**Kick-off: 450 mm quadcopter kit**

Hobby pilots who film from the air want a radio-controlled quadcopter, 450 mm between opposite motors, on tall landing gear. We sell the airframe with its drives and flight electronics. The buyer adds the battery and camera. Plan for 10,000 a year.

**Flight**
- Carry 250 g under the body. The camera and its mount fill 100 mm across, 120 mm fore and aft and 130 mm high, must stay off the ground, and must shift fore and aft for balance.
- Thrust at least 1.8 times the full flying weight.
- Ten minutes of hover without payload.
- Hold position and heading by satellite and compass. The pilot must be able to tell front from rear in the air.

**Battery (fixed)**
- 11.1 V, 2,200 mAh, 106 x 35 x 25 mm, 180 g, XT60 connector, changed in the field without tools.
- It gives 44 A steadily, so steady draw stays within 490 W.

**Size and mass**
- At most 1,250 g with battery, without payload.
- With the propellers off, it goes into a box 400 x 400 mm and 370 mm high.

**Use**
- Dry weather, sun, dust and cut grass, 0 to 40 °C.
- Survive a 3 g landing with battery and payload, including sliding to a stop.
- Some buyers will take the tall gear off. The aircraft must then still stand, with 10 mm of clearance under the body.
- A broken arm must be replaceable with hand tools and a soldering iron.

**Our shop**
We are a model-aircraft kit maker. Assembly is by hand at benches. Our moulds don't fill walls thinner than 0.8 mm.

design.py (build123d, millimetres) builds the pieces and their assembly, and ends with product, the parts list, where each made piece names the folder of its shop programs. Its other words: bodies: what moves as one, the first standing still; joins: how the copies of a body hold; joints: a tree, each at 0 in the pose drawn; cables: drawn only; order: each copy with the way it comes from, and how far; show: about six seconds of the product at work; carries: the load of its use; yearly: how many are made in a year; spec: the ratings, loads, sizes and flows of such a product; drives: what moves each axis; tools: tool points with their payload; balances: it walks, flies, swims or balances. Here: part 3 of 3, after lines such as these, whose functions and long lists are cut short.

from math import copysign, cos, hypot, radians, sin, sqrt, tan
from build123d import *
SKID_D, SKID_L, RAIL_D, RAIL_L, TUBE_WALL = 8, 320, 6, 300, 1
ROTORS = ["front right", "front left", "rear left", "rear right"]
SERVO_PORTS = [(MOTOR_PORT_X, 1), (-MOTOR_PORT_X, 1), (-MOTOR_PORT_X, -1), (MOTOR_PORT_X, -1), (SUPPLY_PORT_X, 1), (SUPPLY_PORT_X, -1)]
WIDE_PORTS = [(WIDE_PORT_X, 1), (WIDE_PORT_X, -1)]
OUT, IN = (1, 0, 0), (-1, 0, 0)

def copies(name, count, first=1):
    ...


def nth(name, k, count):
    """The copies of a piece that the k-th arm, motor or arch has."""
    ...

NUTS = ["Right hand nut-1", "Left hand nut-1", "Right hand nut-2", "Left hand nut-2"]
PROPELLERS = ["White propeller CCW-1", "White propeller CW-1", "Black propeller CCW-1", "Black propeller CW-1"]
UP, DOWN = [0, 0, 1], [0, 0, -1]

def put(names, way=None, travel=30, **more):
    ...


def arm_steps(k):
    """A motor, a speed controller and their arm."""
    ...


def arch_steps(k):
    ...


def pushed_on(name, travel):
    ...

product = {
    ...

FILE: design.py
    "order": [
        *[step for k in range(4) for step in arm_steps(k)],
        arch_steps(0),
        arch_steps(1),
        {"group": "sensors", "steps": [put("Sensor block-1"), put("Sensor board-1", UP, 10), put("Damper-4", UP, 10), put(copies("Damper", 2), DOWN, 10)]},
        {"group": "cover", "steps": [put("Controller cover-1"), put("Damper-3", DOWN, 20)]},
        {"group": "controller", "steps": [
            put("Controller board-1"), put(copies("Servo header", 6) + copies("Port header", 2), UP, 15), put("Controller tray-1", DOWN, 15),
            put("@sensors", UP, 15), put("@cover", UP, 20), put(copies("Case screw", 2), DOWN, 20)]},
        {"group": "lid", "steps": [put("Lamp lid-1"), put("Lamp pane-1", (0, 1, 0), 10)]},
        {"group": "lamp", "steps": [put("Lamp tray-1"), put("Lamp board-1", (0, -1, 0), 15), put("Cable boot-1", UP, 10), put("@lid", (0, -1, 0), 10)]},
        {"group": "mast", "steps": [put("Mast foot-1"), put("Mast socket-1", UP, 15), put("Mast screw-1", DOWN, 15), put("Mast-1", UP, 15)]},
        {"group": "aerial", "steps": [put("GPS board-1"), put("Patch aerial-1", UP, 10)]},
        {"group": "puck", "steps": [put("Puck dish-1"), put("@aerial", UP, 10), put("Puck dome-1", UP, 15), put("Puck tape-1", DOWN, 10)]},
        put("Lower plate-1"),
        *[step for k in range(4) for step in (put(f"@arm {k + 1}", UP, 45), put(nth("Post screw", k, 2), DOWN, 15))],
        *[step for k in range(2) for step in (put(f"@arch {k + 1}", DOWN, 20), put(nth("Lock nut", k, 2), (0, -1, 0), 12), put(nth("Gear bolt", k, 2), UP, 15))],
        put(copies("Skid", 2), (0, -1, 0), SKID_L),
        put(copies("Rail", 2), (0, -1, 0), RAIL_L),
        *pushed_on("Foam sleeve", 55),
        *pushed_on("Skid cap", 15),
        *pushed_on("Rail cap", 15),
        put(copies("Foam tape", 3), UP, 45),
        put("@controller", path=[[0, 0, 2], [0, 0, 45]]),
        put(["Receiver-1", "Regulator-1"], UP, 45),
        *[put(f"{kind} plug-{n}", path=[[0, 8 * end, 0], [0, 8 * end, 45]]) for kind, ports in (("Servo", SERVO_PORTS), ("Port", WIDE_PORTS)) for n, (_, end) in enumerate(ports, 1)],
        put("Servo plug-7", OUT, 12),
        put("@lamp", (0, -1, 0), 20),
        put("Lamp tie-1", in_place="tied"),
        put("Top plate-1", UP, 20),
        put("@mast", UP, 20),
        put(copies("Top screw", 16), UP, 15),
        put("Battery strip-1", UP, 10),
        put("Hook tape-1", UP, 10),
        put(["Strap-1", "Buckle-1"], in_place="threaded"),
        put("Mast seat-1", UP, 15),
        put("@puck", UP, 15),
        put("Mast tie-1", in_place="tied"),
        # a propeller is moulded round its nut, and the two are spun onto the stud by hand
        *[step for k in range(4) for step in ({"group": f"propeller {k + 1}", "steps": [put(NUTS[k]), put(PROPELLERS[k], DOWN, 20)]}, put(f"@propeller {k + 1}", UP, 20))],
        put("Battery plug-1", IN, 20),  # soldered to its leads, from which it hangs
    ],
    "carries": [{"on": copies("Rail", 2), "newtons": 2.5}, {"on": ["Hook tape-1"], "newtons": 1.8}],
    "show": [
        {"move": {name: 360 * (-1) ** k for k, name in enumerate(ROTORS)}, "seconds": 2},
        {"move": {name: 2520 * (-1) ** k for k, name in enumerate(ROTORS)}, "seconds": 4, "steady": True},
    ],
    "spec": {
        "grams": 940, "size": [None, None, 328], "volts": 11.1, "watts": 490, "run_hours": 0.17,
        # a rotor's thrust at peak current (the four arms are alike), a landing at 3 g with pack and payload, and that landing's drag on one skid
        "loads": [{"on": "Motor base-1", "newtons": 9, "way": UP}, {"on": "Top plate-1", "newtons": 38, "way": DOWN}, {"on": "Skid-1", "newtons": 19, "way": [0, -1, 0]}],
    },
}
